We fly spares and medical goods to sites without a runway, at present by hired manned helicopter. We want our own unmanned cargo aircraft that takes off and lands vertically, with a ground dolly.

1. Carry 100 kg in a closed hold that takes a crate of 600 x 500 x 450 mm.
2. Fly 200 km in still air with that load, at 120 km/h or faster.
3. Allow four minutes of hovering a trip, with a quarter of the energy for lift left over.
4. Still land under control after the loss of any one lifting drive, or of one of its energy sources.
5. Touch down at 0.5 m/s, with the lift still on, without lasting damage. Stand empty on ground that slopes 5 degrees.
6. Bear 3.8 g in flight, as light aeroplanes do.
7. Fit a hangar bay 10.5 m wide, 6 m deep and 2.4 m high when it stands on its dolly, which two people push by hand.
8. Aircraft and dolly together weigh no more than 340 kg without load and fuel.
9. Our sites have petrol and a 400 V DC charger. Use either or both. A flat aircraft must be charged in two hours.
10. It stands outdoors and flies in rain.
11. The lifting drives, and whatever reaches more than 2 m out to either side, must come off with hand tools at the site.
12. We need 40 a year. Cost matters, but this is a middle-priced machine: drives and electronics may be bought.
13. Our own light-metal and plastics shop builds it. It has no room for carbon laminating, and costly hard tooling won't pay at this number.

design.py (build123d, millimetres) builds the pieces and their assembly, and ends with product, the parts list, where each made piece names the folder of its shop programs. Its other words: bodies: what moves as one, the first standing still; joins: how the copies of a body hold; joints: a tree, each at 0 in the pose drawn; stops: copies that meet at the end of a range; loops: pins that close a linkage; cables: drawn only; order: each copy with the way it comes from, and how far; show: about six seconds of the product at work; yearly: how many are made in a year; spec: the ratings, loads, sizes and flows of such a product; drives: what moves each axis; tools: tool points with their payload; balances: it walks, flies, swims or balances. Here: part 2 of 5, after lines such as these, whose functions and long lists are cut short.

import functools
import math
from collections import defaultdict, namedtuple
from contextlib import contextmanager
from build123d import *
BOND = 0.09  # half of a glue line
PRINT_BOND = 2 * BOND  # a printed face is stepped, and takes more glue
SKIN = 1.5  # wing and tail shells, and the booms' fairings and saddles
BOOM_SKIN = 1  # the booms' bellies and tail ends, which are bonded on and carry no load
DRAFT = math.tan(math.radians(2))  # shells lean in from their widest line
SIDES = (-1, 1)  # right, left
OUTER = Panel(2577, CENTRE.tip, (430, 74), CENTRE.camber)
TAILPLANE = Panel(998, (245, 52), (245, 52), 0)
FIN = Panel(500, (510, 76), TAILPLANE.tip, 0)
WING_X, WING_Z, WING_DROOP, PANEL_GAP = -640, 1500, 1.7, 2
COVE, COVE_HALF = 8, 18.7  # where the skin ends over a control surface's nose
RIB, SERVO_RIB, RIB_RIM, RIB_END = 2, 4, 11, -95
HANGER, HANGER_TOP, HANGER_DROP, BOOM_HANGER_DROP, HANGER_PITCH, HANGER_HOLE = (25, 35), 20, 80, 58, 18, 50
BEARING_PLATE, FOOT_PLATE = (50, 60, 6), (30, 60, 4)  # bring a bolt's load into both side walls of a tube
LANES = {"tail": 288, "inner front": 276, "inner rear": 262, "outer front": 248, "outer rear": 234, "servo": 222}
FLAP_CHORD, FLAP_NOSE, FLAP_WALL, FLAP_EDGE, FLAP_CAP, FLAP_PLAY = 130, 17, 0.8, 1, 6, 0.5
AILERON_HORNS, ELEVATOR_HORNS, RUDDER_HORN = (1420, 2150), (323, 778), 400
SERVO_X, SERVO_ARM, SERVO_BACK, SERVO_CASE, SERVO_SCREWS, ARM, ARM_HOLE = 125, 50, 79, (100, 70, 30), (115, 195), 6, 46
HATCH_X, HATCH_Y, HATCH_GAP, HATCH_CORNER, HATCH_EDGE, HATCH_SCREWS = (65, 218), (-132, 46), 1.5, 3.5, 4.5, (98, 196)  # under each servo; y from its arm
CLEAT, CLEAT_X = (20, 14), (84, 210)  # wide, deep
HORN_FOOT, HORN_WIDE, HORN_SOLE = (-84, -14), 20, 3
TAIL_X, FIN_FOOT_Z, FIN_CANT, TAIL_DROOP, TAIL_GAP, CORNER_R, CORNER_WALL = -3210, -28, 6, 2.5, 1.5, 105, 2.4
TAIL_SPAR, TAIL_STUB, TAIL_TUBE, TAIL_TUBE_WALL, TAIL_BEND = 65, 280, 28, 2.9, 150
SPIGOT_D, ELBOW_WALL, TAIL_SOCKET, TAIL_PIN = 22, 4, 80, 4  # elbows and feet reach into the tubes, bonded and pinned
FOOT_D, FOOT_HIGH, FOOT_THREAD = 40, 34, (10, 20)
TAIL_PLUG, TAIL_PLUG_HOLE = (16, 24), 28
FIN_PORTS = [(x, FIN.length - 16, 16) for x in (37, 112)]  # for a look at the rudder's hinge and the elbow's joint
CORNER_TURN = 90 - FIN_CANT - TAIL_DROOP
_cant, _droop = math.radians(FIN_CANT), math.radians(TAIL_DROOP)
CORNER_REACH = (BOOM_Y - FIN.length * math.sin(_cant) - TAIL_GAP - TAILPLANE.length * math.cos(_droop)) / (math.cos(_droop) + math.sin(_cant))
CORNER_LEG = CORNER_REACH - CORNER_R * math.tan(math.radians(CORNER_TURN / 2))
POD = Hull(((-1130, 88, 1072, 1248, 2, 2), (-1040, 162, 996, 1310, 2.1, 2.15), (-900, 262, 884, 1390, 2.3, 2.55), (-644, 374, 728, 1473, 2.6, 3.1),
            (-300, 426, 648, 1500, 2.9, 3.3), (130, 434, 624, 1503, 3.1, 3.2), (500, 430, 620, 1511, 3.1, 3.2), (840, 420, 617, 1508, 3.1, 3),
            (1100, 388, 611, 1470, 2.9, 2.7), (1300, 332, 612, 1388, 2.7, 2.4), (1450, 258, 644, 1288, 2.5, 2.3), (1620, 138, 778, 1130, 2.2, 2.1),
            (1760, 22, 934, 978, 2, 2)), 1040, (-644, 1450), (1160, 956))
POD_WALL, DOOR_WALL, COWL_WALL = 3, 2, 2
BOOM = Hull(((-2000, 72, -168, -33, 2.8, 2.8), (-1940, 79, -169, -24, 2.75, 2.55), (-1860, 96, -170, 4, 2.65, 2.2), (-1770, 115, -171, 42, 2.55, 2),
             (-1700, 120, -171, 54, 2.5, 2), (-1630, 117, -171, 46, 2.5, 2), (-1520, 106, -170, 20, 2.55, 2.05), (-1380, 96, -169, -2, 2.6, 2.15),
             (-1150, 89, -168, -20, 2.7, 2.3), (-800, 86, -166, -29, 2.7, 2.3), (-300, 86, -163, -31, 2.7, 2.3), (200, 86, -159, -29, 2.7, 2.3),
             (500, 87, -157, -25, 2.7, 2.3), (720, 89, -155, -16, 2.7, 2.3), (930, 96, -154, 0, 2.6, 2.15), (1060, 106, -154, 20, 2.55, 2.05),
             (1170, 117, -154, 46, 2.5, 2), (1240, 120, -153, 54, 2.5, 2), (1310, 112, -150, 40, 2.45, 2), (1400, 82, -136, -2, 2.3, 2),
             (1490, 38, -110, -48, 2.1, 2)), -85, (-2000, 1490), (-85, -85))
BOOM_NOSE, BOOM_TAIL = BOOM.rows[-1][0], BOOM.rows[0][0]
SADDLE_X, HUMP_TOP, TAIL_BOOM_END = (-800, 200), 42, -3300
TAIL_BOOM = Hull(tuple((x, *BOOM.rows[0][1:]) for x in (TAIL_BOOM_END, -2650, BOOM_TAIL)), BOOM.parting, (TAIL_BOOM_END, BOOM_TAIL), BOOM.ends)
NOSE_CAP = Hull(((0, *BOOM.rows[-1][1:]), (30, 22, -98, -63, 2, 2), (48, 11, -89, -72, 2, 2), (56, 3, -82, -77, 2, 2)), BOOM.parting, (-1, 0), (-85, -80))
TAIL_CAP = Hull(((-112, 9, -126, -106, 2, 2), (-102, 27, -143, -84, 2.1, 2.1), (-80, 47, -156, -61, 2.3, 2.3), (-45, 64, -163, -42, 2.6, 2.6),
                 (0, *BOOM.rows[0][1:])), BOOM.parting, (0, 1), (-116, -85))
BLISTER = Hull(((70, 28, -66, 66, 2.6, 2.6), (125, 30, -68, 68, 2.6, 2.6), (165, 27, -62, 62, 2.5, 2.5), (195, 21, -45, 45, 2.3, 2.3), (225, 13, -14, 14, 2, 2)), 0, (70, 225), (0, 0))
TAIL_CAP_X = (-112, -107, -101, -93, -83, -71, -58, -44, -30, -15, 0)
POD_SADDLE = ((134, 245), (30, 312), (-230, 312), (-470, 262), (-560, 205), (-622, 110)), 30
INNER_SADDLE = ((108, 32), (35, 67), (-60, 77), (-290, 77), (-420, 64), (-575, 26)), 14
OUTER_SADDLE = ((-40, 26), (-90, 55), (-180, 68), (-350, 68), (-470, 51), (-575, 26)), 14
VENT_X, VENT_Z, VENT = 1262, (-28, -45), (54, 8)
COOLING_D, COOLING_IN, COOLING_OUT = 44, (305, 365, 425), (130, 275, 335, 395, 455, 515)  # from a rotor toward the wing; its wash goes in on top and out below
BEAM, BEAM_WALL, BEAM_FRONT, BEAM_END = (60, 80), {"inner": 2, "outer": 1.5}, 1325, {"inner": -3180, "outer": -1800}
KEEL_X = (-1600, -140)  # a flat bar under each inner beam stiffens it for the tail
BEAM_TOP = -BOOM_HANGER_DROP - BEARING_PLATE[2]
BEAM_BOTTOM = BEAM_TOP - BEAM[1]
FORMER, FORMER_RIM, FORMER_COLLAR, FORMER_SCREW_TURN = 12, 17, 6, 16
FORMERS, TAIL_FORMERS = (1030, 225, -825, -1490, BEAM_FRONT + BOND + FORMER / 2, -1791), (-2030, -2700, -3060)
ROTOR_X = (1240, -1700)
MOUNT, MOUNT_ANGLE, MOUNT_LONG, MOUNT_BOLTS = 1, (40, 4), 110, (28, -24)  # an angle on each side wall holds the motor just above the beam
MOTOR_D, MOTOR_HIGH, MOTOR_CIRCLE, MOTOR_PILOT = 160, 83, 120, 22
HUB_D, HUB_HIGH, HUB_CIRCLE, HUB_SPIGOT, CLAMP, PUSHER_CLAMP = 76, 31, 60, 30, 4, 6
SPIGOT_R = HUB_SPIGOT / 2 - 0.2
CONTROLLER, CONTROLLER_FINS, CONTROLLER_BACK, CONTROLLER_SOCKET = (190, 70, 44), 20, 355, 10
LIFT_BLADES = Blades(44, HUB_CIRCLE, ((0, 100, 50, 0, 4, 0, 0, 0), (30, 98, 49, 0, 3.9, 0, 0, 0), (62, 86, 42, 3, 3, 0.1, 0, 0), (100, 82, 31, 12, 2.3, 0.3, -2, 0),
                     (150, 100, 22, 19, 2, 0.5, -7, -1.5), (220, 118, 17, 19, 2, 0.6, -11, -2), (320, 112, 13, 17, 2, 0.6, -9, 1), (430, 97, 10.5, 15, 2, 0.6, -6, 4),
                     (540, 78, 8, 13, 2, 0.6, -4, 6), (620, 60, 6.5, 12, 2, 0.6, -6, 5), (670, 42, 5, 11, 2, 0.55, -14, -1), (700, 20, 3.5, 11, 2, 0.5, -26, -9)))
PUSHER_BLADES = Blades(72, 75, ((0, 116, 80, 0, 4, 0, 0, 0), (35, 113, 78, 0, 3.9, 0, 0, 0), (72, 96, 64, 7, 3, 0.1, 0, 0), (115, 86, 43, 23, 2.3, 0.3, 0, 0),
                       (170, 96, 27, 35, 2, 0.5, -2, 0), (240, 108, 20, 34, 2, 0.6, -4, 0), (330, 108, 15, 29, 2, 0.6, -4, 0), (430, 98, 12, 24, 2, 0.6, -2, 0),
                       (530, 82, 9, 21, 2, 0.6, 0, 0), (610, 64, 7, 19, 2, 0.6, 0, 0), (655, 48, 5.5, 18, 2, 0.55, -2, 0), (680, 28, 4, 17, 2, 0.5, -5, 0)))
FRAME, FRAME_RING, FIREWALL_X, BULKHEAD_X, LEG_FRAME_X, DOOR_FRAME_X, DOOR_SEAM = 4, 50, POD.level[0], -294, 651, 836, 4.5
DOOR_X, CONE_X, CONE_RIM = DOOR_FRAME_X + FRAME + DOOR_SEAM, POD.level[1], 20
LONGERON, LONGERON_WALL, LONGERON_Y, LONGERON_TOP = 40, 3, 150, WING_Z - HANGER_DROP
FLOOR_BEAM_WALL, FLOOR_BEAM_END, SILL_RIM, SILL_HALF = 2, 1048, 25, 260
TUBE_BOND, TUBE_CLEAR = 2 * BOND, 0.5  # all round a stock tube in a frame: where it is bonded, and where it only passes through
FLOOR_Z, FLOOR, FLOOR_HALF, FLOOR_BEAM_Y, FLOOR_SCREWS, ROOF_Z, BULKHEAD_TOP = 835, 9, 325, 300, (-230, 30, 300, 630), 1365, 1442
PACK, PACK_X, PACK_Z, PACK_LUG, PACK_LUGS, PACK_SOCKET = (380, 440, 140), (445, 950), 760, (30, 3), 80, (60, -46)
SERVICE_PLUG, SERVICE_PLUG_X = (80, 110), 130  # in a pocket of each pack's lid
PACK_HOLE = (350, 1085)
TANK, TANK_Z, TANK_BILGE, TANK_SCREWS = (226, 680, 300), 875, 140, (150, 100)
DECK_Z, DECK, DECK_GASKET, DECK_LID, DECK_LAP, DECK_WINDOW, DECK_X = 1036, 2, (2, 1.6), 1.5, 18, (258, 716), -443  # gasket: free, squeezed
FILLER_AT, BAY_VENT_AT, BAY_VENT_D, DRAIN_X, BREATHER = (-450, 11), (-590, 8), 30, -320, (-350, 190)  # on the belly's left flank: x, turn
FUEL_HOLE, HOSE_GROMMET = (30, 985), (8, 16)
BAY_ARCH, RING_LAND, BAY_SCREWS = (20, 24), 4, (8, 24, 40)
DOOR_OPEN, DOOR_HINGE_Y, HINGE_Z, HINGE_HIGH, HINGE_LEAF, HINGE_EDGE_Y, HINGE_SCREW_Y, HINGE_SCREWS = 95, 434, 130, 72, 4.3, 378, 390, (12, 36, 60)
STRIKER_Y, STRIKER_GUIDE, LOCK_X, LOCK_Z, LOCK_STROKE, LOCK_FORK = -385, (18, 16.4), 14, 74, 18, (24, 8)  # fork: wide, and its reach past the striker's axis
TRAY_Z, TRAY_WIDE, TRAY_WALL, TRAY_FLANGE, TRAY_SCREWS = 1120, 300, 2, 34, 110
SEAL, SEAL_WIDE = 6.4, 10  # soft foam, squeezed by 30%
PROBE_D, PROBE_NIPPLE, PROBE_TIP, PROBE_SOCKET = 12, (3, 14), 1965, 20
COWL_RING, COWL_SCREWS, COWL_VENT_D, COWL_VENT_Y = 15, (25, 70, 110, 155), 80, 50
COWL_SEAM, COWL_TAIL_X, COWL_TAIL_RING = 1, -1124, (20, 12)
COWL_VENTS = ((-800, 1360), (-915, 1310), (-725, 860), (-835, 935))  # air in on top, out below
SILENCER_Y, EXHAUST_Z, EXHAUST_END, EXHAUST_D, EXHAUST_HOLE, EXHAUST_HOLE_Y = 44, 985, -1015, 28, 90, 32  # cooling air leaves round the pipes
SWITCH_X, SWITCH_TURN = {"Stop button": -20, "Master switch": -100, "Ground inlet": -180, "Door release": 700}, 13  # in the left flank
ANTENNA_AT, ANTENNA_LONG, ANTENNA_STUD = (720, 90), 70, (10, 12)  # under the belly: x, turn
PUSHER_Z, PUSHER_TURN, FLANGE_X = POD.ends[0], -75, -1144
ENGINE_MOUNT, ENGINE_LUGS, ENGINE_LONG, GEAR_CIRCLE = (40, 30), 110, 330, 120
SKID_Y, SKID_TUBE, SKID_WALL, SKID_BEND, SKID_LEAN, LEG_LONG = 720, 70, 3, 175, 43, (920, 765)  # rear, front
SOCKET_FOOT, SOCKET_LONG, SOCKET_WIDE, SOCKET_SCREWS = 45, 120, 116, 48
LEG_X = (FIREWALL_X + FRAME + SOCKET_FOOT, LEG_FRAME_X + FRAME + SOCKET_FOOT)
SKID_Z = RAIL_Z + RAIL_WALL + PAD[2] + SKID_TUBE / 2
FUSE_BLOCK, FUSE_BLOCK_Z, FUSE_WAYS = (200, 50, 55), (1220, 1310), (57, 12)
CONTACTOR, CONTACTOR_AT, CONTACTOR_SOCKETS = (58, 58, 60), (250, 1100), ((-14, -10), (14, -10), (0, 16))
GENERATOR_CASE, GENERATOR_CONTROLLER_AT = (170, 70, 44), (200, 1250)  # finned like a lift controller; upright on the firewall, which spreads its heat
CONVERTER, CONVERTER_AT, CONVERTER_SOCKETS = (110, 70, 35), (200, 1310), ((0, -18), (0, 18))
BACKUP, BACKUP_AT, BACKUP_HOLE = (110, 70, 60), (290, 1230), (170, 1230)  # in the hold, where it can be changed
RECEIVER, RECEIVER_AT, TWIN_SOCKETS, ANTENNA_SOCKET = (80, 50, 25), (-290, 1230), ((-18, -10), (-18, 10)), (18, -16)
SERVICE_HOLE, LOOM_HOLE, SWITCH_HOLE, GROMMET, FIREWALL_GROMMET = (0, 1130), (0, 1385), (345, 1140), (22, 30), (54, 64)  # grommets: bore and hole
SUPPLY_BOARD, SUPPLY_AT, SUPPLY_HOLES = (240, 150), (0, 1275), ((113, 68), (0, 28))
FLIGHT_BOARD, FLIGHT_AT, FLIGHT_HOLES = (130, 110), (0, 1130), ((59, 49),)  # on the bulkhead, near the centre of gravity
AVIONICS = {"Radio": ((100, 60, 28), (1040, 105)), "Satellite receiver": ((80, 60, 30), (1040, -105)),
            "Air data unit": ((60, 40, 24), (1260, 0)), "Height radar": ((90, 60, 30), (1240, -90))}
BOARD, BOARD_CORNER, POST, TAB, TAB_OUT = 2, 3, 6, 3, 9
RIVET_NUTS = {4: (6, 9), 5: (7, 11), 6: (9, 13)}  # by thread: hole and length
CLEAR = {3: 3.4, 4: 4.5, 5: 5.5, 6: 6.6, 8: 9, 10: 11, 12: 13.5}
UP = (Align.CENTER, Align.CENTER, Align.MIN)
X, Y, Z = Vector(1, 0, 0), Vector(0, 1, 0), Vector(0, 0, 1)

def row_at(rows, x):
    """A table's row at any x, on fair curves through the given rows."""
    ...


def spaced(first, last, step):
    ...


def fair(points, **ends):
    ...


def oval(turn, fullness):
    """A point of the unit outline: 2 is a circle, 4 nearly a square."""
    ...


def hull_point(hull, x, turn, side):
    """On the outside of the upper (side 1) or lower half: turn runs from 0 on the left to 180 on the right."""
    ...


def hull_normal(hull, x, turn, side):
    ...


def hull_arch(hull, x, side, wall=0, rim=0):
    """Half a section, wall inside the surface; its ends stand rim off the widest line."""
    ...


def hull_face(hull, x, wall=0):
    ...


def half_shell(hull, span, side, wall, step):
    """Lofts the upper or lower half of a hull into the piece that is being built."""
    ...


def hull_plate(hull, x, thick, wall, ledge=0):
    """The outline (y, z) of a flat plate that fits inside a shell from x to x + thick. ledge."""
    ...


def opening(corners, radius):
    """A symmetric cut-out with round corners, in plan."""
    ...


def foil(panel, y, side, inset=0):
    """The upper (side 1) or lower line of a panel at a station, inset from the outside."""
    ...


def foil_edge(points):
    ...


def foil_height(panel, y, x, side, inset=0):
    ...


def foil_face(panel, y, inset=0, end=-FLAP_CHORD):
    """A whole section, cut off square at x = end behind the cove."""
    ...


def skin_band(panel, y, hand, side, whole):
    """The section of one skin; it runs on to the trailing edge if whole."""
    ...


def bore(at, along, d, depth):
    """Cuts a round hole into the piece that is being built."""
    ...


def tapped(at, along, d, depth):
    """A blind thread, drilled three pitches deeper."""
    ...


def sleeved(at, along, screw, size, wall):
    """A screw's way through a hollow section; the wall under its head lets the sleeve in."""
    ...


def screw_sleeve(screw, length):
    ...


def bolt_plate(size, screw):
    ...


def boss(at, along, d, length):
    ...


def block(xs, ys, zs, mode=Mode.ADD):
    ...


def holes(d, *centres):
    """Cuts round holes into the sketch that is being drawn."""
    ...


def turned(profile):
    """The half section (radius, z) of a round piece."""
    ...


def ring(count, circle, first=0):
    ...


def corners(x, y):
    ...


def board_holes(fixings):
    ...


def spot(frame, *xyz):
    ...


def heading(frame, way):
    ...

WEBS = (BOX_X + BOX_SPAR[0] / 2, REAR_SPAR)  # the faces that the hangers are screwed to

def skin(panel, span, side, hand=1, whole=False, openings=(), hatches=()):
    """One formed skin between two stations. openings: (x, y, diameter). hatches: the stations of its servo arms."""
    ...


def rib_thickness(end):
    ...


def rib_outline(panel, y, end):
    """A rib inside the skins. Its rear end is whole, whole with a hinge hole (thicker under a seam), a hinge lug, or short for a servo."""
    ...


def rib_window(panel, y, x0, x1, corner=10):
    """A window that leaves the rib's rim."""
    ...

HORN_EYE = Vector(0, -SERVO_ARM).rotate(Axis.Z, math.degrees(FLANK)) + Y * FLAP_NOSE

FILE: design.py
def make_horn():
    rear, front = HORN_FOOT
    with BuildPart() as horn:
        with BuildSketch(Plane.XY.offset(-ARM / 2)) as plan:
            Polygon((rear, 0), (rear, -HORN_SOLE - 2), HORN_EYE + Vector(2, -10), HORN_EYE + Vector(11, 0), (front, -HORN_SOLE - 6), (front, 0), align=None)
            fillet(plan.vertices().sort_by(Axis.Y)[:2], 6)
            fillet(plan.vertices().sort_by_distance((front, -HORN_SOLE - 6, -ARM / 2))[0], 8)
            holes(4, HORN_EYE)
        extrude(amount=ARM)
        block(HORN_FOOT, (-HORN_SOLE, 0), (ARM / 2, HORN_WIDE - ARM / 2))
    return horn.part


# A servo station: its panel, and the span of its arm. Both elevator stations of a side are alike.
STATIONS = {"inner aileron": (OUTER, AILERON_HORNS[0]), "outer aileron": (OUTER, AILERON_HORNS[1]), "elevator": (TAILPLANE, 0), "rudder": (FIN, RUDDER_HORN)}
CLEAT_Y = (HATCH_Y[0] + HATCH_EDGE, HATCH_Y[1] - HATCH_EDGE)


def skin_seat(panel, y, x):
    """A point (x, z) outside on the lower skin, and the way that the skin looks there."""
    edge = foil_edge(foil(panel, y, -1))
    at = min(spaced(0, 1, 0.001), key=lambda u: abs((edge @ u).X - x))
    return edge @ at, (edge % at).rotate(Axis.Z, 90)


def hatch_screws(station, hand, head=0):
    """Seat and way of each screw of a hatch, from the servo's arm. On a tapering skin a head bears on its inboard edge."""
    (panel, y), seats = STATIONS[station], []
    for dy in CLEAT_Y:
        for x in HATCH_SCREWS:
            p, way = skin_seat(panel, y + dy, x)
            p += way * (foil_height(panel, y + dy, x, -1) - foil_height(panel, y + dy - head / 2, x, -1))
            seats.append((Vector(p.X, hand * dy, p.Y), Vector(way.X, 0, way.Y)))
    return seats


def hatch(station, hand):
    """A flush piece of the lower skin; it carries the fairing, and lets the servo out."""
    panel, y = STATIONS[station]
    with BuildPart() as piece:
        loft([skin_band(panel, y + dy, hand, -1, False) for dy in HATCH_Y], ruled=True)
        block(HATCH_X, (-3000, 3000), (-100, 0), Mode.INTERSECT)
        bore((SERVO_X, hand * y, 0), -Z, ARM_HOLE, 90)
        for seat, way in hatch_screws(station, hand):
            bore(seat + Y * (hand * y) + way * 2, -way, CLEAR[3], 6)
    return piece.part


def make_right_inner_aileron_hatch():
    return hatch("inner aileron", -1)


def make_right_outer_aileron_hatch():
    return hatch("outer aileron", -1)


def make_right_elevator_hatch():
    return hatch("elevator", -1)


def make_right_rudder_hatch():
    return hatch("rudder", 1)


def make_left_inner_aileron_hatch():
    return hatch("inner aileron", 1)


def make_left_outer_aileron_hatch():
    return hatch("outer aileron", 1)


def make_left_elevator_hatch():
    return hatch("elevator", 1)


def make_left_rudder_hatch():
    return hatch("rudder", -1)


def cleat(station, end):
    """Bonded inside the skin at the inner (0) or outer end of a hatch; takes its screws."""
    panel, y = STATIONS[station]
    with BuildPart() as piece:
        with BuildSketch():
            add(foil_face(panel, y + CLEAT_Y[end] + CLEAT[0] / 2, SKIN + BOND, COVE))
            heights = [foil_height(panel, y + CLEAT_Y[end], x, -1) + SKIN + CLEAT[1] for x in CLEAT_X]
            Polygon((CLEAT_X[0], -100), (CLEAT_X[1], -100), (CLEAT_X[1], heights[1]), (CLEAT_X[0], heights[0]), align=None, mode=Mode.INTERSECT)
        extrude(amount=CLEAT[0] / 2, both=True)
        for seat, way in (skin_seat(panel, y + CLEAT_Y[end], x) for x in HATCH_SCREWS):
            bore(seat, -way, 2.3, 13)
    return piece.part


def make_inner_aileron_cleat_a():
    return cleat("inner aileron", 0)


def make_inner_aileron_cleat_b():
    return cleat("inner aileron", 1)


def make_outer_aileron_cleat_a():
    return cleat("outer aileron", 0)


def make_outer_aileron_cleat_b():
    return cleat("outer aileron", 1)


def make_rudder_cleat_a():
    return cleat("rudder", 0)


def make_rudder_cleat_b():
    return cleat("rudder", 1)


def make_elevator_cleat():
    return cleat("elevator", 0)


def blister_seat(panel, y):
    """The section of the wing that a servo fairing is bonded to."""
    return foil_face(panel, y - BLISTER.rows[1][1], -2 * BOND)


def blister(panel, y):
    """The fairing over a servo's arm, open to the rear; its rim lies on the skin."""
    end = next(x for x in range(*BLISTER.level) if foil_height(panel, y, x, -1) - row_at(BLISTER.rows, x)[1] < 5 * SKIN)
    with BuildPart() as piece:
        half_shell(BLISTER, (BLISTER.level[0], end), -1, SKIN, 20)
        extrude(Plane.XZ * blister_seat(panel, y), amount=50, both=True, mode=Mode.SUBTRACT)
    return piece.part


def make_inner_aileron_fairing():
    return blister(OUTER, AILERON_HORNS[0])


def make_outer_aileron_fairing():
    return blister(OUTER, AILERON_HORNS[1])


def make_elevator_fairing():
    return blister(TAILPLANE, 0)


def make_rudder_fairing():
    return blister(FIN, RUDDER_HORN)


# ---------------------------------------------------------------- tail

FIN_SERVO_RIB = RUDDER_HORN - SERVO_BACK - SERVO_RIB / 2
FIN_DROP = round((FIN_FOOT_Z - BEAM_TOP) / math.cos(_cant) - FOOT_HIGH, 3)  # from the root rib down to the shoulders of the feet


def make_tailplane_upper_skin():
    return skin(TAILPLANE, (2 * BOND - TAILPLANE.length / 2, TAILPLANE.length / 2 - 2 * BOND), 1)


def make_right_tailplane_lower_skin():
    return skin(TAILPLANE, (0, TAILPLANE.length - 2 * BOND), -1, -1, hatches=ELEVATOR_HORNS)


def make_left_tailplane_lower_skin():
    return skin(TAILPLANE, (0, TAILPLANE.length - 2 * BOND), -1, 1, hatches=ELEVATOR_HORNS)


def make_right_fin_outer_skin():
    return skin(FIN, (0, FIN.length - 2 * BOND), 1, 1, openings=FIN_PORTS)


def make_right_fin_inner_skin():
    return skin(FIN, (0, FIN.length - 2 * BOND), -1, 1, hatches=[RUDDER_HORN])


def make_left_fin_outer_skin():
    return skin(FIN, (0, FIN.length - 2 * BOND), 1, -1, openings=FIN_PORTS)


def make_left_fin_inner_skin():
    return skin(FIN, (0, FIN.length - 2 * BOND), -1, -1, hatches=[RUDDER_HORN])


def tail_rib(panel, y, end):
    with BuildPart() as rib:
        with BuildSketch():
            add(rib_outline(panel, y, end))
            holes(TAIL_TUBE + 0.3, (TAIL_SPAR, 0), *[(TAIL_STUB, 0)] * (panel is FIN))
            holes(12, (LANES["servo"], 0))
            if end != "servo":
                rib_window(panel, y, 100, 185)
        extrude(amount=rib_thickness(end) / 2, both=True)
    return rib.part


def make_tail_hinge_rib():
    return tail_rib(TAILPLANE, 0, "lug")


def make_tail_servo_rib():
    return tail_rib(TAILPLANE, 0, "servo")


def make_fin_root_rib():
    return tail_rib(FIN, RIB / 2, "lug")


def make_fin_servo_rib():
    return tail_rib(FIN, FIN_SERVO_RIB, "servo")


def tail_tube(length, pins):
    with BuildPart() as tube:
        Cylinder(TAIL_TUBE / 2, length, align=UP)
        Cylinder(TAIL_TUBE / 2 - TAIL_TUBE_WALL, length, align=UP, mode=Mode.SUBTRACT)
        for z in pins:
            pin_hole(Z * z, Y)
    return tube.part


def pin_hole(middle, along):
    bore(middle - along * TAIL_TUBE, along, TAIL_PIN, 2 * TAIL_TUBE)


def make_fin_spar():
    return tail_tube(FIN_DROP + FIN.length, (TAIL_SOCKET / 2, FIN_DROP + FIN.length - TAIL_SOCKET / 2))


def make_fin_stub():
    return tail_tube(FIN_DROP + FIN_SERVO_RIB + 6, (TAIL_SOCKET / 2,))


TAIL_SPAR_ARM = TAILPLANE.length + TAIL_GAP  # from the bend to each end


def bent_tube(points, radius, d, wall):
    with BuildPart() as tube:
        with BuildLine() as path:
            FilletPolyline(*points, radius=radius)
        with BuildSketch(Plane(origin=points[0], z_dir=Vector(points[1]) - Vector(points[0]))):
            Circle(d / 2)
            Circle(d / 2 - wall, mode=Mode.SUBTRACT)
        sweep(path=path.wire())
    return tube.part


def make_tailplane_spar():
    arms = [(Y * side).rotate(Axis.X, -side * TAIL_DROOP) for side in SIDES]
    with BuildPart() as spar:
        add(bent_tube([arms[0] * TAIL_SPAR_ARM, (0, 0, 0), arms[1] * TAIL_SPAR_ARM], TAIL_BEND, TAIL_TUBE, TAIL_TUBE_WALL))
        for arm in arms:
            pin_hole(arm * (TAIL_SPAR_ARM - TAIL_SOCKET / 2), X.cross(arm))
    return spar.part


CORNER_AXIS = Axis((0, CORNER_LEG, -CORNER_R), (-1, 0, 0))
CORNER_END = Pos(CORNER_AXIS.position) * Rot(-CORNER_TURN, 0, 0) * Pos(0, CORNER_LEG, CORNER_R)


def round_the_corner(section):
    """Carries a section along a leg, round the bend and along the other leg."""
    face = (Plane.XZ * section).face()
    extrude(Pos(0, 2 * BOND, 0) * face, amount=CORNER_LEG - 2 * BOND, dir=Y)
    revolve(Pos(0, CORNER_LEG, 0) * face, CORNER_AXIS, CORNER_TURN)
    extrude(CORNER_END * face, amount=CORNER_LEG, dir=heading(CORNER_END, -Y))


def make_tail_elbow():
    """Carries the tailplane's spar on into the fin's."""
    with BuildPart() as elbow:
        add(bent_tube([Y * -TAIL_SOCKET, Y * CORNER_REACH, spot(CORNER_END, 0, TAIL_SOCKET, 0)], CORNER_R, SPIGOT_D, ELBOW_WALL))
        pin_hole(Y * (-TAIL_SOCKET / 2), Z)
        pin_hole(spot(CORNER_END, 0, TAIL_SOCKET / 2, 0), heading(CORNER_END, Z))
    return elbow.part


def corner_half(way):
    """The front (1) or rear half of the fairing that blends fin and tailplane. They close round the elbow; the nose is the cable's way."""
    r = SPIGOT_D / 2 + BOND
    collar, ahead = r * math.sqrt(2) + CORNER_WALL, (Align.MIN if way > 0 else Align.MAX, Align.CENTER)
    with BuildSketch() as room:
        add(foil_face(TAILPLANE, 0, CORNER_WALL, 20 - FLAP_CHORD))
        with Locations((TAIL_SPAR + way * collar, 0)):
            Rectangle(400, 100, align=ahead, mode=Mode.INTERSECT)
    with BuildSketch() as section:
        add(foil_face(TAILPLANE, 0))
        add(room.sketch, mode=Mode.SUBTRACT)
        with Locations((TAIL_SPAR, 0)):
            Rectangle(400, 100, align=ahead, mode=Mode.INTERSECT)
            Circle(r, mode=Mode.SUBTRACT)
            Rectangle(r, r, rotation=45 - 90 * way, align=(Align.MIN, Align.MIN), mode=Mode.SUBTRACT)
    with BuildPart() as corner:
        round_the_corner(section.sketch)
    return corner.part


def make_tail_corner():
    return corner_half(1)


def make_tail_corner_edge():
    return corner_half(-1)


FOOT_SOLE = Pos(0, 0, -FOOT_HIGH) * Rot(FIN_CANT, 0, 0) * Pos(0, (FIN_FOOT_Z - BEAM_TOP) * math.tan(_cant), 0)  # level, over the middle of the beam


FIN_FOOT = ((0, -FOOT_HIGH - 5), (FOOT_D / 2, -FOOT_HIGH - 5), (FOOT_D / 2, 0), (SPIGOT_D / 2, 0), (SPIGOT_D / 2, TAIL_SOCKET - 1), (SPIGOT_D / 2 - 1, TAIL_SOCKET), (0, TAIL_SOCKET))


def make_fin_foot():
    with BuildPart() as foot:
        revolve(turned(FIN_FOOT), Axis.Z)
        split(bisect_by=Plane(FOOT_SOLE))
        tapped(FOOT_SOLE.position, heading(FOOT_SOLE, Z), *FOOT_THREAD)
        pin_hole(Z * (TAIL_SOCKET / 2), Y)
    return foot.part


def make_foot_plate():
    return bolt_plate(FOOT_PLATE, 10)


# ---------------------------------------------------------------- booms and lift units

HANGER_BOLTS = [WING_X + web + HANGER[0] / 2 for web in WEBS]
FOOT_X = (TAIL_X + TAIL_SPAR, TAIL_X + TAIL_STUB)
LIFT_FRAMES = (Pos(ROTOR_X[0], 0, BEAM_TOP), Pos(ROTOR_X[1], 0, BEAM_TOP) * Rot(0, 0, 180))  # on the beam, x away from the wing
CONTROLLER_SCREWS, GENERATOR_TABS = ([(side * (size[0] / 2 + TAB_OUT), side * 18) for side in SIDES] for size in (CONTROLLER, GENERATOR_CASE))
MOUNT_SCREWS = [(side * MOUNT_BOLTS[0], BEAM[0] / 2, MOUNT_BOLTS[1]) for side in SIDES]  # on the beam's left wall
FAIRING_FORMERS = [[x for x in FORMERS if x * rotor > 0] for rotor in ROTOR_X]


def fairing_screws(x):
    """Seat and way of the two screws that hold a fairing on the former at x. Beyond a rotor they lie toward the former's smaller face."""
    x += 2 * ((x > ROTOR_X[0]) - (x < ROTOR_X[1]))
    return [(hull_point(BOOM, x, turn, 1), hull_normal(BOOM, x, turn, 1)) for turn in (FORMER_SCREW_TURN, 180 - FORMER_SCREW_TURN)]


def cooling_holes(row, stations, way):
    for back in stations:
        bore((spot(LIFT_FRAMES[row], -back, 0, 0).X, 0, BOOM.parting), way, COOLING_D, 120)


def make_boom_belly():
    with BuildPart() as shell:
        half_shell(BOOM, (BOOM_TAIL, BOOM_NOSE), -1, BOOM_SKIN, 50)
        for x in HANGER_BOLTS:  # for the keys of the hanger bolts and the motors' screws; they drain it too
            bore((x, 0, BOOM.parting), -Z, 24, 120)
        for row, rotor in enumerate(ROTOR_X):
            cooling_holes(row, COOLING_OUT, -Z)
            for x, y in ring(4, MOTOR_CIRCLE, 45):
                bore((rotor + x, y, BOOM.parting), -Z, 16, 120)
    return shell.part


def rotor_fairing(span, row, vent_x):
    with BuildPart() as shell:
        half_shell(BOOM, span, 1, SKIN, 40)
        block(span, (-200, 200), (HUMP_TOP, 100), Mode.SUBTRACT)
        with BuildSketch(Plane.XZ):
            with Locations(*[(vent_x, z) for z in VENT_Z]):
                SlotOverall(*VENT)
        extrude(amount=200, both=True, mode=Mode.SUBTRACT)
        cooling_holes(row, COOLING_IN, Z)
        for seat, way in (screw for x in FAIRING_FORMERS[row] for screw in fairing_screws(x)):
            bore(seat + way * 2, -way, CLEAR[4], 6)
    return shell.part


FRONT_FAIRING, REAR_FAIRING = (SADDLE_X[1] + 1, BOOM_NOSE - 0.5), (BOOM_TAIL + 0.5, SADDLE_X[0] - 1)
REAR_VENT_X = ROTOR_X[1] + VENT_X - ROTOR_X[0]


def make_front_fairing():
    return rotor_fairing(FRONT_FAIRING, 0, VENT_X)


def make_rear_fairing():
    return rotor_fairing(REAR_FAIRING, 1, REAR_VENT_X)


def saddle(cut_out):
    with BuildPart() as shell:
        half_shell(BOOM, SADDLE_X, 1, SKIN, 100)
        extrude(opening(*cut_out), amount=100, dir=-Z, mode=Mode.SUBTRACT)
    return shell.part


def make_inner_saddle():
    return saddle(INNER_SADDLE)


def make_outer_saddle():
    return saddle(OUTER_SADDLE)


TAIL_SHELL = (TAIL_BOOM_END, BOOM_TAIL - 2 * BOND)


def make_tail_boom_top():
    with BuildPart() as shell:
        half_shell(TAIL_BOOM, TAIL_SHELL, 1, BOOM_SKIN, 2000)
        for x, d in (*((x, HANGER_HOLE) for x in FOOT_X), (TAIL_X + LANES["servo"], TAIL_PLUG_HOLE)):
            bore((x, 0, BOOM.parting), Z, d, 100)
    return shell.part


def make_tail_boom_belly():
    with BuildPart() as shell:
        half_shell(TAIL_BOOM, TAIL_SHELL, -1, BOOM_SKIN, 2000)
        for x in FOOT_X:
            bore((x, 0, BOOM.parting), -Z, 22, 120)
    return shell.part


def make_boom_nose():
    with BuildPart() as cap:
        loft([hull_face(NOSE_CAP, x) for x in (0, 15, 30, 42, 50, 56)])
    return cap.part


def tail_cap_room():
    return Solid.make_loft([hull_face(TAIL_CAP, x, BOOM_SKIN).outer_wire() for x in (TAIL_CAP_X[0] + BOOM_SKIN, *TAIL_CAP_X[1:-1], 1)])


def make_boom_tail_cap():
    with BuildPart() as cap:
        loft([hull_face(TAIL_CAP, x) for x in TAIL_CAP_X])
        add(tail_cap_room(), mode=Mode.SUBTRACT)
    return cap.part


def former(hull, x):
    """Threaded on the beam, or bonded to its end. Its windows pass the leads with their plugs, and the cooling air."""
    keel, top = BEARING_PLATE[2] * (KEEL_X[0] < x < KEEL_X[1]), row_at(hull.rows, x)[2]
    wall = SKIN if hull is BOOM else BOOM_SKIN
    with BuildSketch() as windows:
        add(hull_plate(hull, x - FORMER / 2, FORMER, SKIN + (FORMER_RIM if hull is BOOM else FORMER)))
        Rectangle(BEAM[0] + 2 * FORMER_COLLAR, 500, mode=Mode.SUBTRACT)
        fillet([vertex for vertex in windows.vertices() if abs(vertex.X) < BEAM[0] / 2 + FORMER], 3)
    with BuildPart() as piece:
        with BuildSketch(Plane.XY.offset(-FORMER / 2)):
            add(hull_plate(hull, x - FORMER / 2, FORMER, wall, wall - BOOM_SKIN))
            add(windows.sketch, mode=Mode.SUBTRACT)
            with Locations((0, (BEAM_TOP + BEAM_BOTTOM - keel) / 2)):
                if x < BEAM_FRONT:
                    Rectangle(BEAM[0] + 2 * BOND, BEAM[1] + keel + 2 * BOND, mode=Mode.SUBTRACT)
                else:
                    RectangleRounded(BEAM[0] - FORMER, BEAM[1] - 2 * FORMER, 6, mode=Mode.SUBTRACT)
            if top > 0:
                low = BEAM_TOP + (-COOLING_D / 2 if x < BEAM_FRONT else FORMER_COLLAR)
                with Locations((0, (low + top - FORMER_RIM) / 2)):
                    SlotOverall(top - FORMER_RIM - low, COOLING_D, rotation=90, mode=Mode.SUBTRACT)
        extrude(amount=FORMER)
        for seat, way in fairing_screws(x) if hull is BOOM else ():
            bore((seat.Y, seat.Z, seat.X - x), (-way.Y, -way.Z, -way.X), 3.3, 15)
    return piece.part


def make_former_a():
    return former(BOOM, FORMERS[0])


def make_former_b():
    return former(BOOM, FORMERS[1])


def make_former_c():
    return former(BOOM, FORMERS[2])


def make_former_d():
    return former(BOOM, FORMERS[3])


def make_former_e():
    return former(BOOM, FORMERS[4])


def make_former_f():
    return former(BOOM, FORMERS[5])


def make_nose_former():
    """Gives the boom's nose a whole face to be bonded to, and seats the fairing's front edge."""
    with BuildPart() as piece:
        loft([Pos(0, 0, z) * hull_plate(BOOM, BOOM_NOSE - FORMER + z, 0, SKIN + PRINT_BOND - BOND, SKIN - BOOM_SKIN) for z in (0, FORMER)])
    return piece.part


def make_tail_former():
    return former(TAIL_BOOM, TAIL_FORMERS[0])


def box_tube(span, wide, high, wall, top):
    """A tube along x, into the piece that is being built."""
    block(span, (-wide / 2, wide / 2), (top - high, top))
    block(span, (wall - wide / 2, wide / 2 - wall), (top - high + wall, top - wall), Mode.SUBTRACT)


def beam(kind, feet=()):
    wall = BEAM_WALL[kind]
    with BuildPart() as piece:
        box_tube((BEAM_END[kind], BEAM_FRONT), *BEAM, wall, BEAM_TOP)
        for x, d in [(x, 12) for x in HANGER_BOLTS] + [(x, 10) for x in feet]:
            sleeved((x, 0, BEAM_BOTTOM), Z, d, BEAM[1], wall)
        for frame in LIFT_FRAMES:
            for x, y in CONTROLLER_SCREWS:
                bore(spot(frame, x - CONTROLLER_BACK, y, 0), -Z, RIVET_NUTS[5][0], wall)
            for seat in MOUNT_SCREWS:
                bore(spot(frame, *seat), heading(frame, -Y), RIVET_NUTS[6][0], BEAM[0])
    return piece.part


def make_inner_beam():
    return beam("inner", FOOT_X)


def make_outer_beam():
    return beam("outer")

def make_beam_keel():
    with BuildPart() as keel:
        block(KEEL_X, (-BEAM[0] / 2, BEAM[0] / 2), (-BEARING_PLATE[2], 0))
        for x in HANGER_BOLTS:
            bore((x, 0, 0), -Z, CLEAR[12], BEARING_PLATE[2])
    return keel.part


def make_hanger_sleeve():
    return screw_sleeve(12, BEAM[1] - BEAM_WALL["inner"])


def make_outer_hanger_sleeve():
    return screw_sleeve(12, BEAM[1] - BEAM_WALL["outer"])


def make_mount_sleeve():
    return screw_sleeve(10, BEAM[1] - BEAM_WALL["inner"])


def make_motor_mount():
    """An angle; its corner lies on the x axis, and its legs run along y and z."""
    (leg, wall), span = MOUNT_ANGLE, (-MOUNT_LONG / 2, MOUNT_LONG / 2)
    with BuildPart() as mount:
        block(span, (0, leg), (0, wall))
        block(span, (0, wall), (0, leg))
        for x, y in ring(4, MOTOR_CIRCLE, 45)[:2]:
            bore((x, 0, y - BEAM[0] / 2), Y, CLEAR[8], wall)
        for x, y, z in MOUNT_SCREWS:
            bore((x, MOUNT - z, 0), Z, CLEAR[6], wall)
    return mount.part


ROTOR_HUB = ((MOTOR_PILOT / 2 + 0.5, 0), (HUB_D / 2 - 0.5, 0), (HUB_D / 2, 0.5), (HUB_D / 2, HUB_HIGH - 0.5), (HUB_D / 2 - 0.5, HUB_HIGH), (SPIGOT_R, HUB_HIGH),
             (SPIGOT_R, HUB_HIGH + 9), (SPIGOT_R - 1, HUB_HIGH + 10), (MOTOR_PILOT / 2, HUB_HIGH + 10), (MOTOR_PILOT / 2, 0.5))


def make_rotor_hub():
    with BuildPart() as hub:
        revolve(turned(ROTOR_HUB), Axis.Z)
        with PolarLocations(HUB_CIRCLE / 2, 6):
            Cylinder(CLEAR[8] / 2, HUB_HIGH, align=UP, mode=Mode.SUBTRACT)
    return hub.part


def clamp_plate(circle, centre, thick):
    with BuildPart() as plate:
        with BuildSketch():
            Circle(circle / 2 + 11)
            holes(CLEAR[8], *ring(6, circle))
            holes(centre, (0, 0))
        extrude(amount=thick)
    return plate.part


def make_rotor_clamp():
    return clamp_plate(HUB_CIRCLE, 20, CLAMP)


def blade_section(blades, x, hand):
    """At radius x; the other blade is the same, turned half round. hand 1 turns anticlockwise, seen from where it pulls."""
    chord, thick, pitch, fullness, taper, sweep, rise = row_at(blades.rows, abs(x))
    way = hand * math.copysign(1, x)

    def point(turn):
        c, s = oval(turn, max(fullness, 2))
        camber = 0.05 * chord * taper * s * s
        p = Vector(0, chord / 2 * c, thick / 2 * s * (1 + way * taper * c) + camber).rotate(Axis.X, way * pitch)
        return p + Vector(x, way * sweep, blades.hub / 2 + rise)

    def run(turn):
        return (point(turn + 0.05) - point(turn - 0.05)) * 150

    return Face(Wire([fair([point(first + turn) for turn in range(0, 181, 15)], tangents=[run(first), run(first + 180) * 0.95]) for first in (0, 180)]))


def propeller(blades, hand):
    tip = blades.rows[-1][0]
    with BuildPart() as piece:
        loft([blade_section(blades, x, hand) for x in spaced(-tip, tip, 20)])
        for zs in ((-20, 0), (blades.hub, blades.hub + 20)):
            block((-150, 150), (-100, 100), zs, Mode.SUBTRACT)
        Cylinder(HUB_SPIGOT / 2, blades.hub, align=UP, mode=Mode.SUBTRACT)
        with PolarLocations(blades.circle / 2, 6):
            Cylinder(CLEAR[8] / 2, blades.hub, align=UP, mode=Mode.SUBTRACT)
    return piece.part


def make_anticlockwise_rotor():
    return propeller(LIFT_BLADES, 1)


def make_clockwise_rotor():
    return propeller(LIFT_BLADES, -1)


def make_pusher():
    return propeller(PUSHER_BLADES, 1)


# ---------------------------------------------------------------- pod

POD_SHELL, DOOR_SHELL = (FIREWALL_X, DOOR_FRAME_X + FRAME - BOND), (DOOR_X + BOND, CONE_X)
COWL, CONE = (POD.rows[0][0], FIREWALL_X - 1), (CONE_X + 2 * BOND, POD.rows[-1][0])
COWL_RING_X, COWL_SCREW_X = FIREWALL_X - BOND - COWL_RING, FIREWALL_X - COWL_RING + 4.5
SKID_FRAMES = [Pos(0, side * SKID_Y, SKID_Z) * Rot(90 + side * SKID_LEAN, 0, 0) for side in SIDES]  # y runs up the legs
SWITCHES = {name: (hull_point(POD, x, SWITCH_TURN, 1), hull_normal(POD, x, SWITCH_TURN, 1)) for name, x in SWITCH_X.items()}
FILLER, BAY_VENT, ANTENNA = ((hull_point(POD, *at, -1), hull_normal(POD, *at, -1)) for at in (FILLER_AT, BAY_VENT_AT, ANTENNA_AT))
BAY_ARCH_X = (FIREWALL_X + FRAME + BOND, BULKHEAD_X - BAY_ARCH[0] - BOND)
BAY_SEATS = [[(hull_point(POD, x + 0.4 * BAY_ARCH[0], turn, 1), hull_normal(POD, x + 0.4 * BAY_ARCH[0], turn, 1)) for turn in BAY_SCREWS] for x in BAY_ARCH_X]
COWL_SEATS = [(hull_point(POD, COWL_SCREW_X, turn, side), hull_normal(POD, COWL_SCREW_X, turn, side)) for side, turns in ((-1, COWL_SCREWS), (1, COWL_SCREWS[::3])) for turn in turns]
COWL_TAIL_SEATS = [(hull_point(POD, COWL_TAIL_X + 4, turn, side), hull_normal(POD, COWL_TAIL_X + 4, turn, side)) for side in SIDES for turn in (55, 125)]


def pod_top(xs, ys):
    """A part of the pod's upper shell, into the piece that is being built."""
    half_shell(POD, POD_SHELL, 1, POD_WALL, 80)
    extrude(Pos(0, 0, 1300) * opening(*POD_SADDLE), amount=300, dir=Z, mode=Mode.SUBTRACT)
    block(xs, ys, (1000, 1600), Mode.INTERSECT)


def make_pod_top():
    with BuildPart() as shell:
        pod_top((BULKHEAD_X + 2, 1000), (-500, 500))
        for seat, way in SWITCHES.values():
            bore(seat + way * 3, -way, 22.5, 10)
    return shell.part


def make_bay_side():
    with BuildPart() as shell:
        pod_top((-1000, BULKHEAD_X + 2 - 2 * BOND), (-500, 0))
    return shell.part


def make_bay_cover():
    """Opens the bay of the fuses, contactors and boards; the deck's lid and the tank come out this way too."""
    with BuildPart() as shell:
        pod_top((-1000, BULKHEAD_X + 1), (1, 500))
        for seat, way in sum(BAY_SEATS, []):
            bore(seat + way * 2, -way, CLEAR[4], 8)
    return shell.part


def shell_ring(x, thick, deep, wall):
    """A ring that a cover is screwed to, into the piece that is being built. Its edge follows the shell's taper, up to a square land."""
    sections = [Pos(0, 0, z) * hull_plate(POD, x + z, 0, wall) for z in (0, thick - RING_LAND)]
    loft([*sections, Pos(0, 0, RING_LAND) * sections[1]], ruled=True)
    extrude(hull_plate(POD, x, thick, wall + deep), amount=thick, dir=Z, mode=Mode.SUBTRACT)


def bay_arch(k):
    x = BAY_ARCH_X[k]
    with BuildPart() as piece:
        shell_ring(x, *BAY_ARCH, POD_WALL)
        with BuildSketch():
            Polygon((0, POD.parting + 10), (500, POD.parting + 10), (500, 1580), align=None)
        extrude(amount=BAY_ARCH[0], mode=Mode.INTERSECT)
        for seat, way in BAY_SEATS[k]:
            bore((seat.Y, seat.Z, seat.X - x), (-way.Y, -way.Z, -way.X), 3.5, 20)
    return piece.part


def make_rear_bay_arch():
    return bay_arch(0)


def make_front_bay_arch():
    return bay_arch(1)


def make_pod_belly():
    with BuildPart() as shell:
        half_shell(POD, POD_SHELL, -1, POD_WALL, 80)
        for frame in SKID_FRAMES:
            for x, length in zip(LEG_X, LEG_LONG):
                bore(spot(frame, x, length - 260, 0), heading(frame, Y), SKID_TUBE + 4, 260)
        for (seat, way), d in ((FILLER, 22.5), (BAY_VENT, BAY_VENT_D)):
            bore(seat + way * 3, -way, d, 10)
        bore(ANTENNA[0] + ANTENNA[1] * 3, -ANTENNA[1], ANTENNA_STUD[0] + 0.5, 10)
        bore((DRAIN_X, 0, 600), Z, BAY_VENT_D, 120)  # drains the tank's bay at its lowest, and lets its air out
        bore((*BREATHER, 600), Z, 6.5, 120)  # the tank's vent hose ends outside
    return shell.part


def make_door_top():
    with BuildPart() as shell:
        half_shell(POD, DOOR_SHELL, 1, DOOR_WALL, 60)
    return shell.part


def make_door_belly():
    with BuildPart() as shell:
        half_shell(POD, DOOR_SHELL, -1, DOOR_WALL, 60)
    return shell.part


def sleeve(span, wall):
    """Lofts a length of the pod, whole all round, into the piece that is being built."""
    loft([hull_face(POD, x) for x in spaced(*span, 45)])
    loft([hull_face(POD, x, wall) for x in spaced(span[0] - 1, span[1] + 1, 45)], mode=Mode.SUBTRACT)


def make_nose_cone():
    with BuildPart() as shell:
        sleeve(CONE, DOOR_WALL)
    return shell.part


def cowl_half(side):
    """Either half comes off sideways, with the pusher in place."""
    with BuildPart() as shell:
        sleeve(COWL, COWL_WALL)
        block((-2000, 0), (side * COWL_SEAM / 2, side * 500), (0, 2000), Mode.INTERSECT)  # seams on top and below
        for x, z in COWL_VENTS:
            bore((x, side * COWL_VENT_Y, z), (-0.5, 0, math.copysign(1, z - PUSHER_Z)), COWL_VENT_D, 150)
        bore((EXHAUST_END + 80, side * EXHAUST_HOLE_Y, EXHAUST_Z), -X, EXHAUST_HOLE, 160)
        for seat, way in COWL_SEATS + COWL_TAIL_SEATS:
            if seat.Y * side > 0:
                bore(seat + way * 2, -way, CLEAR[4], 8)
    return shell.part


def make_cowl():
    return cowl_half(-1)


def make_left_cowl():
    return cowl_half(1)


def cowl_ring(x, size, seats):
    with BuildPart() as piece:
        shell_ring(x, *size, COWL_WALL)
        for seat, way in seats:
            bore((seat.Y, seat.Z, seat.X - x), (-way.Y, -way.Z, -way.X), 3.3, 18)
    return piece.part


def make_cowl_ring():
    return cowl_ring(COWL_RING_X, (COWL_RING, BAY_ARCH[0]), COWL_SEATS)


def make_cowl_tail_ring():
    return cowl_ring(COWL_TAIL_X, COWL_TAIL_RING, COWL_TAIL_SEATS)


def both_sides(*points):
    return [(side * y, z) for y, z in points for side in SIDES]


def tab_holes(size, y, z):
    """Where the two screws of a bought box go."""
    return [(y + side * (size[0] / 2 + TAB_OUT), z) for side in SIDES]


def leg_point(k, along=0, across=0):
    """(y, z) beside the middle of the left socket of the rear (0) or front leg."""
    p = spot(SKID_FRAMES[1], 0, LEG_LONG[k] - SOCKET_LONG / 2 + along, across)
    return p.Y, p.Z


def leg_holes(k):
    holes(CLEAR[10], *both_sides(leg_point(k)))
    holes(CLEAR[8], *both_sides(*[leg_point(k, *p) for p in corners(SOCKET_SCREWS, SOCKET_SCREWS)]))


def tube_holes(y, top, room=TUBE_BOND):
    with Locations(*both_sides((y, top - LONGERON / 2))):
        Rectangle(LONGERON + 2 * room, LONGERON + 2 * room, mode=Mode.SUBTRACT)


def hold_window(x, wall, low=FLOOR_Z, high=ROOF_Z, rim=FRAME_RING):
    with BuildSketch() as window:
        add(hull_plate(POD, x, FRAME, wall + rim))
        with Locations((0, (low + high) / 2)):
            Rectangle(1000, high - low, mode=Mode.INTERSECT)
    return window.sketch


ENGINE_LUG_POINTS = [(y, PUSHER_Z + z) for y, z in corners(ENGINE_LUGS, ENGINE_LUGS)]
CONTACTOR_SCREWS = [p for y, z in both_sides(CONTACTOR_AT) for p in tab_holes(CONTACTOR, y, z)]
FUSE_TABS = [(side * 40, -side * (FUSE_BLOCK[1] / 2 + TAB_OUT)) for side in SIDES]
FUSE_SCREWS = [(y, z + dz) for z in FUSE_BLOCK_Z for y, dz in FUSE_TABS]
BULKHEAD_BOXES = [*((CONVERTER, at) for at in both_sides(CONVERTER_AT)), (BACKUP, BACKUP_AT), (RECEIVER, RECEIVER_AT)]
BULKHEAD_SCREWS = [p for size, at in BULKHEAD_BOXES for p in tab_holes(size, *at)]
BOARD_POSTS = [(at[0] + y, at[1] + z) for at, fixings in ((SUPPLY_AT, SUPPLY_HOLES), (FLIGHT_AT, FLIGHT_HOLES)) for y, z in board_holes(fixings)]
TANK_POINTS = [(y, TANK_Z + z) for y, z in corners(*TANK_SCREWS)]
BULKHEAD_GROMMETS = [*both_sides(PACK_HOLE, BACKUP_HOLE), LOOM_HOLE, SWITCH_HOLE]
PACK_SCREWS = [x + side * PACK_LUGS for x in PACK_X for side in SIDES]
LOCK_POINTS = [(STRIKER_Y + side * 10, POD.parting + LOCK_Z + 58) for side in SIDES]
HINGE_POINTS = [[(HINGE_SCREW_Y, POD.parting + end * HINGE_Z + side * z) for end in SIDES for z in HINGE_SCREWS] for side in SIDES]
TRAY_POINTS = both_sides((TRAY_SCREWS, TRAY_Z - 20))
GENERATOR_SCREWS = [(GENERATOR_CONTROLLER_AT[0] - y, GENERATOR_CONTROLLER_AT[1] + x) for x, y in GENERATOR_TABS]


def make_firewall():
    with BuildPart() as frame:
        with BuildSketch():
            add(hull_plate(POD, FIREWALL_X, FRAME, POD_WALL))
            tube_holes(LONGERON_Y, LONGERON_TOP)
            leg_holes(0)
            holes(CLEAR[8], *ENGINE_LUG_POINTS)
            holes(FIREWALL_GROMMET[1], SERVICE_HOLE)
            holes(HOSE_GROMMET[1], *both_sides(FUEL_HOLE))
            holes(RIVET_NUTS[5][0], *CONTACTOR_SCREWS, *FUSE_SCREWS, *GENERATOR_SCREWS)
        extrude(amount=FRAME)
    return frame.part


def make_bulkhead():
    with BuildPart() as frame:
        with BuildSketch():
            add(hull_plate(POD, BULKHEAD_X, FRAME, POD_WALL))
            with Locations((0, BULKHEAD_TOP)):
                Rectangle(1000, 200, align=(Align.CENTER, Align.MIN), mode=Mode.SUBTRACT)
            tube_holes(LONGERON_Y, LONGERON_TOP)
            tube_holes(FLOOR_BEAM_Y, FLOOR_Z)
            with Locations(*both_sides((195, DECK_Z + 80))):  # under the deck it is a closed wall
                RectangleRounded(220, 120, 30, mode=Mode.SUBTRACT)
            holes(GROMMET[1], *BULKHEAD_GROMMETS)
            holes(CLEAR[8], *TANK_POINTS)
            holes(RIVET_NUTS[5][0], *BULKHEAD_SCREWS)
            holes(3, *BOARD_POSTS)
        extrude(amount=FRAME)
    return frame.part


DECK_SCREWS = [(DECK_X + i * (DECK_WINDOW[0] + DECK_LAP) / 2, j * (DECK_WINDOW[1] + DECK_LAP) / 10) for i in (-1, 0, 1) for j in range(-5, 6, 2) if i or abs(j) == 5]


def deck_window(lap, mode=Mode.ADD):
    with Locations((DECK_X, 0)):
        RectangleRounded(*(size + 2 * lap for size in DECK_WINDOW), 8, mode=mode)


def make_deck():
    """Bonded all round to firewall, bulkhead and belly, with a fillet of tank sealant."""
    edge = [Vector(x, hull_arch(POD, x, -1, POD_WALL + BOND)[0].Y - DRAFT * (POD.parting - DECK_Z + DECK)) for x in spaced(FIREWALL_X + FRAME + BOND, BULKHEAD_X - BOND, 50)]
    with BuildPart() as deck:
        with BuildSketch():
            with BuildLine():
                sides = [Spline(*[(p.X, side * p.Y) for p in edge]) for side in SIDES]
                for end in (0, 1):
                    Line(sides[0] @ end, sides[1] @ end)
            make_face()
            deck_window(0, Mode.SUBTRACT)
            holes(RIVET_NUTS[4][0], *DECK_SCREWS)
        extrude(amount=DECK, dir=Z)
    return deck.part


def make_deck_gasket():
    with BuildPart() as gasket:
        with BuildSketch():
            deck_window(DECK_LAP)
            deck_window(0, Mode.SUBTRACT)
            holes(RIVET_NUTS[4][0] + 0.5, *DECK_SCREWS)
        extrude(amount=DECK_GASKET[0])
    return gasket.part


def make_deck_lid():
    with BuildPart() as lid:
        with BuildSketch():
            deck_window(DECK_LAP)
            holes(CLEAR[4], *DECK_SCREWS)
        extrude(amount=DECK_LID)
    return lid.part


def make_leg_frame():
    with BuildPart() as frame:
        with BuildSketch():
            add(hull_plate(POD, LEG_FRAME_X, FRAME, POD_WALL))
            add(hold_window(LEG_FRAME_X, POD_WALL), mode=Mode.SUBTRACT)
            tube_holes(LONGERON_Y, LONGERON_TOP)
            tube_holes(FLOOR_BEAM_Y, FLOOR_Z)
            leg_holes(1)
            with Locations((0, 690)):
                SlotOverall(220, 66, mode=Mode.SUBTRACT)
            with Locations((0, 1440)):
                SlotOverall(200, 70, mode=Mode.SUBTRACT)
        extrude(amount=FRAME)
    return frame.part


def make_door_frame():
    with BuildSketch() as sill:
        add(hold_window(DOOR_FRAME_X, POD_WALL, 0, POD.parting, SILL_RIM))
        Rectangle(2 * SILL_HALF, 4000, mode=Mode.INTERSECT)
    with BuildPart() as frame:
        with BuildSketch():
            add(hull_plate(POD, DOOR_FRAME_X, FRAME, POD_WALL))
            add(hold_window(DOOR_FRAME_X, POD_WALL), mode=Mode.SUBTRACT)
            add(sill.sketch, mode=Mode.SUBTRACT)
            tube_holes(FLOOR_BEAM_Y, FLOOR_Z, TUBE_CLEAR)
            tube_holes(LONGERON_Y, LONGERON_TOP)
            with Locations((0, 1440)):
                SlotOverall(200, 70, mode=Mode.SUBTRACT)
            with Locations((STRIKER_Y, POD.parting)):  # carries the free side of the door
                SlotOverall(*STRIKER_GUIDE, mode=Mode.SUBTRACT)
            holes(CLEAR[4], *HINGE_POINTS[0])
            holes(4, *LOCK_POINTS)
        extrude(amount=FRAME)
    return frame.part


def door_ring(x, rim):
    """A ring of the nose door, with a bar across for the avionics tray."""
    with BuildSketch() as plan:
        add(hull_plate(POD, x, FRAME, DOOR_WALL))
        add(hold_window(x, DOOR_WALL, 0, TRAY_Z - TRAY_FLANGE - 4, rim), mode=Mode.SUBTRACT)
        add(hold_window(x, DOOR_WALL, TRAY_Z + 2, 2000, rim), mode=Mode.SUBTRACT)
        holes(CLEAR[5], *TRAY_POINTS)
    return plan.sketch


def make_door_ring():
    with BuildPart() as frame:
        with BuildSketch():
            add(door_ring(DOOR_X, FRAME_RING))
            add(hold_window(DOOR_X, DOOR_WALL, 0, FLOOR_Z + 20, SILL_RIM), mode=Mode.SUBTRACT)  # swings past the front pack
            holes(CLEAR[10], (STRIKER_Y, POD.parting))
            holes(CLEAR[4], *HINGE_POINTS[1])
        extrude(amount=FRAME)
    return frame.part


def make_cone_ring():
    with BuildPart() as frame:
        extrude(door_ring(CONE_X - FRAME, CONE_RIM), amount=FRAME, dir=Z)
    return frame.part


def make_door_seal():
    """One unbroken ring; it steps inside the hinges."""
    def outline(inset):
        with BuildSketch(mode=Mode.PRIVATE) as plan:
            add(hull_plate(POD, DOOR_FRAME_X, FRAME, POD_WALL + inset))
            with Locations((HINGE_EDGE_Y - 0.5 - inset, POD.parting)):
                Rectangle(200, 2 * (HINGE_Z + HINGE_HIGH + 3 + inset), align=(Align.MIN, Align.CENTER), mode=Mode.SUBTRACT)
        return plan.sketch

    with BuildPart() as seal:
        with BuildSketch():
            add(outline(0))
            add(outline(SEAL_WIDE), mode=Mode.SUBTRACT)
        extrude(amount=SEAL)
    return seal.part


STRIKER = ((0, -20), (4, -20), (5, -19), (5, 0), (8, 0), (8, DOOR_SEAM + FRAME + LOCK_X - 3.5), (4.5, DOOR_SEAM + FRAME + LOCK_X - 3.5),
           (4.5, DOOR_SEAM + FRAME + LOCK_X + 3.2), (8, DOOR_SEAM + FRAME + LOCK_X + 3.2), (8, DOOR_SEAM + FRAME + LOCK_X + 6), (3, DOOR_SEAM + FRAME + LOCK_X + 16), (0, DOOR_SEAM + FRAME + LOCK_X + 16))


def make_striker():
    with BuildPart() as pin:
        revolve(turned(STRIKER), Axis.Z)
    return pin.part


def make_longeron():
    with BuildPart() as tube:
        box_tube(POD_SHELL, LONGERON, LONGERON, LONGERON_WALL, 0)
        for x in HANGER_BOLTS:
            sleeved((x, 0, -LONGERON), Z, 12, LONGERON, LONGERON_WALL)
    return tube.part


def make_longeron_sleeve():
    return screw_sleeve(12, LONGERON - LONGERON_WALL)


def make_floor_beam():
    with BuildPart() as tube:
        box_tube((BULKHEAD_X, FLOOR_BEAM_END), LONGERON, LONGERON, FLOOR_BEAM_WALL, 0)
        for x in (*FLOOR_SCREWS, *PACK_SCREWS):
            bore((x, 0, 0), -Z, RIVET_NUTS[5][0], FLOOR_BEAM_WALL)
    return tube.part


def make_floor():
    with BuildPart() as floor:
        with BuildSketch() as plan:
            with Locations((BULKHEAD_X + FRAME + 1, 0)):
                Rectangle(DOOR_FRAME_X - BULKHEAD_X - 1, 2 * FLOOR_HALF, align=(Align.MIN, Align.CENTER))
            with Locations(*[(x, side * FLOOR_HALF) for x in PACK_SCREWS[:2] for side in SIDES]):  # round the rear pack's lugs
                Rectangle(PACK_LUG[0] + 8, 2 * FLOOR_HALF - PACK[1] + 50, mode=Mode.SUBTRACT)
            with Locations((PACK_X[0] + SERVICE_PLUG_X, 0)):  # over its service plug
                Rectangle(*SERVICE_PLUG, mode=Mode.SUBTRACT)
            fillet(plan.vertices(), 6)
        extrude(amount=FLOOR)
        for x in FLOOR_SCREWS:
            for side in SIDES:
                bore((x, side * FLOOR_BEAM_Y, 0), Z, CLEAR[5], FLOOR)
    return floor.part


def channel(width, flanges, wall):
    """The section of a folded channel that lies on its back; the inside radius is one thickness."""
    with BuildSketch() as section:
        RectangleRounded(width, 400, 2 * wall, align=(Align.CENTER, Align.MIN))
        with Locations((0, wall)):
            RectangleRounded(width - 2 * wall, 400, wall, align=(Align.CENTER, Align.MIN), mode=Mode.SUBTRACT)
        for align, high in zip((Align.MAX, Align.MIN), flanges):
            with Locations((0, high)):
                Rectangle(width, 400, align=(align, Align.MIN), mode=Mode.SUBTRACT)
    return section.sketch


TRAY_SPAN = (DOOR_X + FRAME, CONE_X - FRAME)
TRAY_X, TRAY_LONG = sum(TRAY_SPAN) / 2, TRAY_SPAN[1] - TRAY_SPAN[0]
AVIONICS_SCREWS = [p for size, at in AVIONICS.values() for p in tab_holes(size, *at)]
TRAY_HOLE = (1160, -90, GROMMET[1])


def make_avionics_tray():
    with BuildPart() as tray:
        extrude(Plane(origin=(0, 0, 0), x_dir=X, z_dir=Y) * channel(TRAY_LONG, (TRAY_FLANGE, TRAY_FLANGE), TRAY_WALL), amount=TRAY_WIDE / 2, both=True)
        for x, y, d in [(*p, RIVET_NUTS[4][0]) for p in AVIONICS_SCREWS] + [TRAY_HOLE]:
            bore((x - TRAY_X, y, 0), -Z, d, TRAY_WALL)
        for y, z in TRAY_POINTS:
            bore((-TRAY_LONG / 2, y, z - TRAY_Z), X, RIVET_NUTS[5][0], TRAY_LONG)
    return tray.part


def circuit_board(size, fixings):
    with BuildPart() as board:
        with BuildSketch():
            RectangleRounded(*size, BOARD_CORNER)
            holes(3.2, *board_holes(fixings))
        extrude(amount=BOARD)
    return board.part


def make_flight_board():
    return circuit_board(FLIGHT_BOARD, FLIGHT_HOLES)


def make_supply_board():
    return circuit_board(SUPPLY_BOARD, SUPPLY_HOLES)


NOSE_TIP = ((PROBE_D / 2 + 0.05, -14), (15, -14), (16, -13), (16, 0), (POD.rows[-1][1], 0), (POD.rows[-1][1], 0.5), (7.5, PROBE_SOCKET - 3), (PROBE_D / 2 + 0.05, PROBE_SOCKET - 3))
PROBE_LONG = PROBE_TIP - CONE[1] + 30


def make_probe_socket():
    with BuildPart() as socket:
        revolve(turned(NOSE_TIP), Axis.Z)
    return socket.part


def make_probe():
    """Ram mouth in front; static holes, a drain and a nipple for each hose"""
    d, long = PROBE_NIPPLE
    with BuildPart() as probe:
        Cylinder(PROBE_D / 2, PROBE_LONG, align=UP)
        chamfer(probe.edges().sort_by(Axis.Z)[-1], 2)
        bore(Z * PROBE_LONG, -Z, 5, 40)
        bore(Z * (PROBE_LONG - 38), X, 1, PROBE_D)
        for x, y in ring(4, PROBE_D, 45):
            bore((x, y, PROBE_LONG - 70), (-x, -y, 0), 1, 2)
        for side in SIDES:
            boss(Y * (side * d), -Z, d, long)
    return probe.part
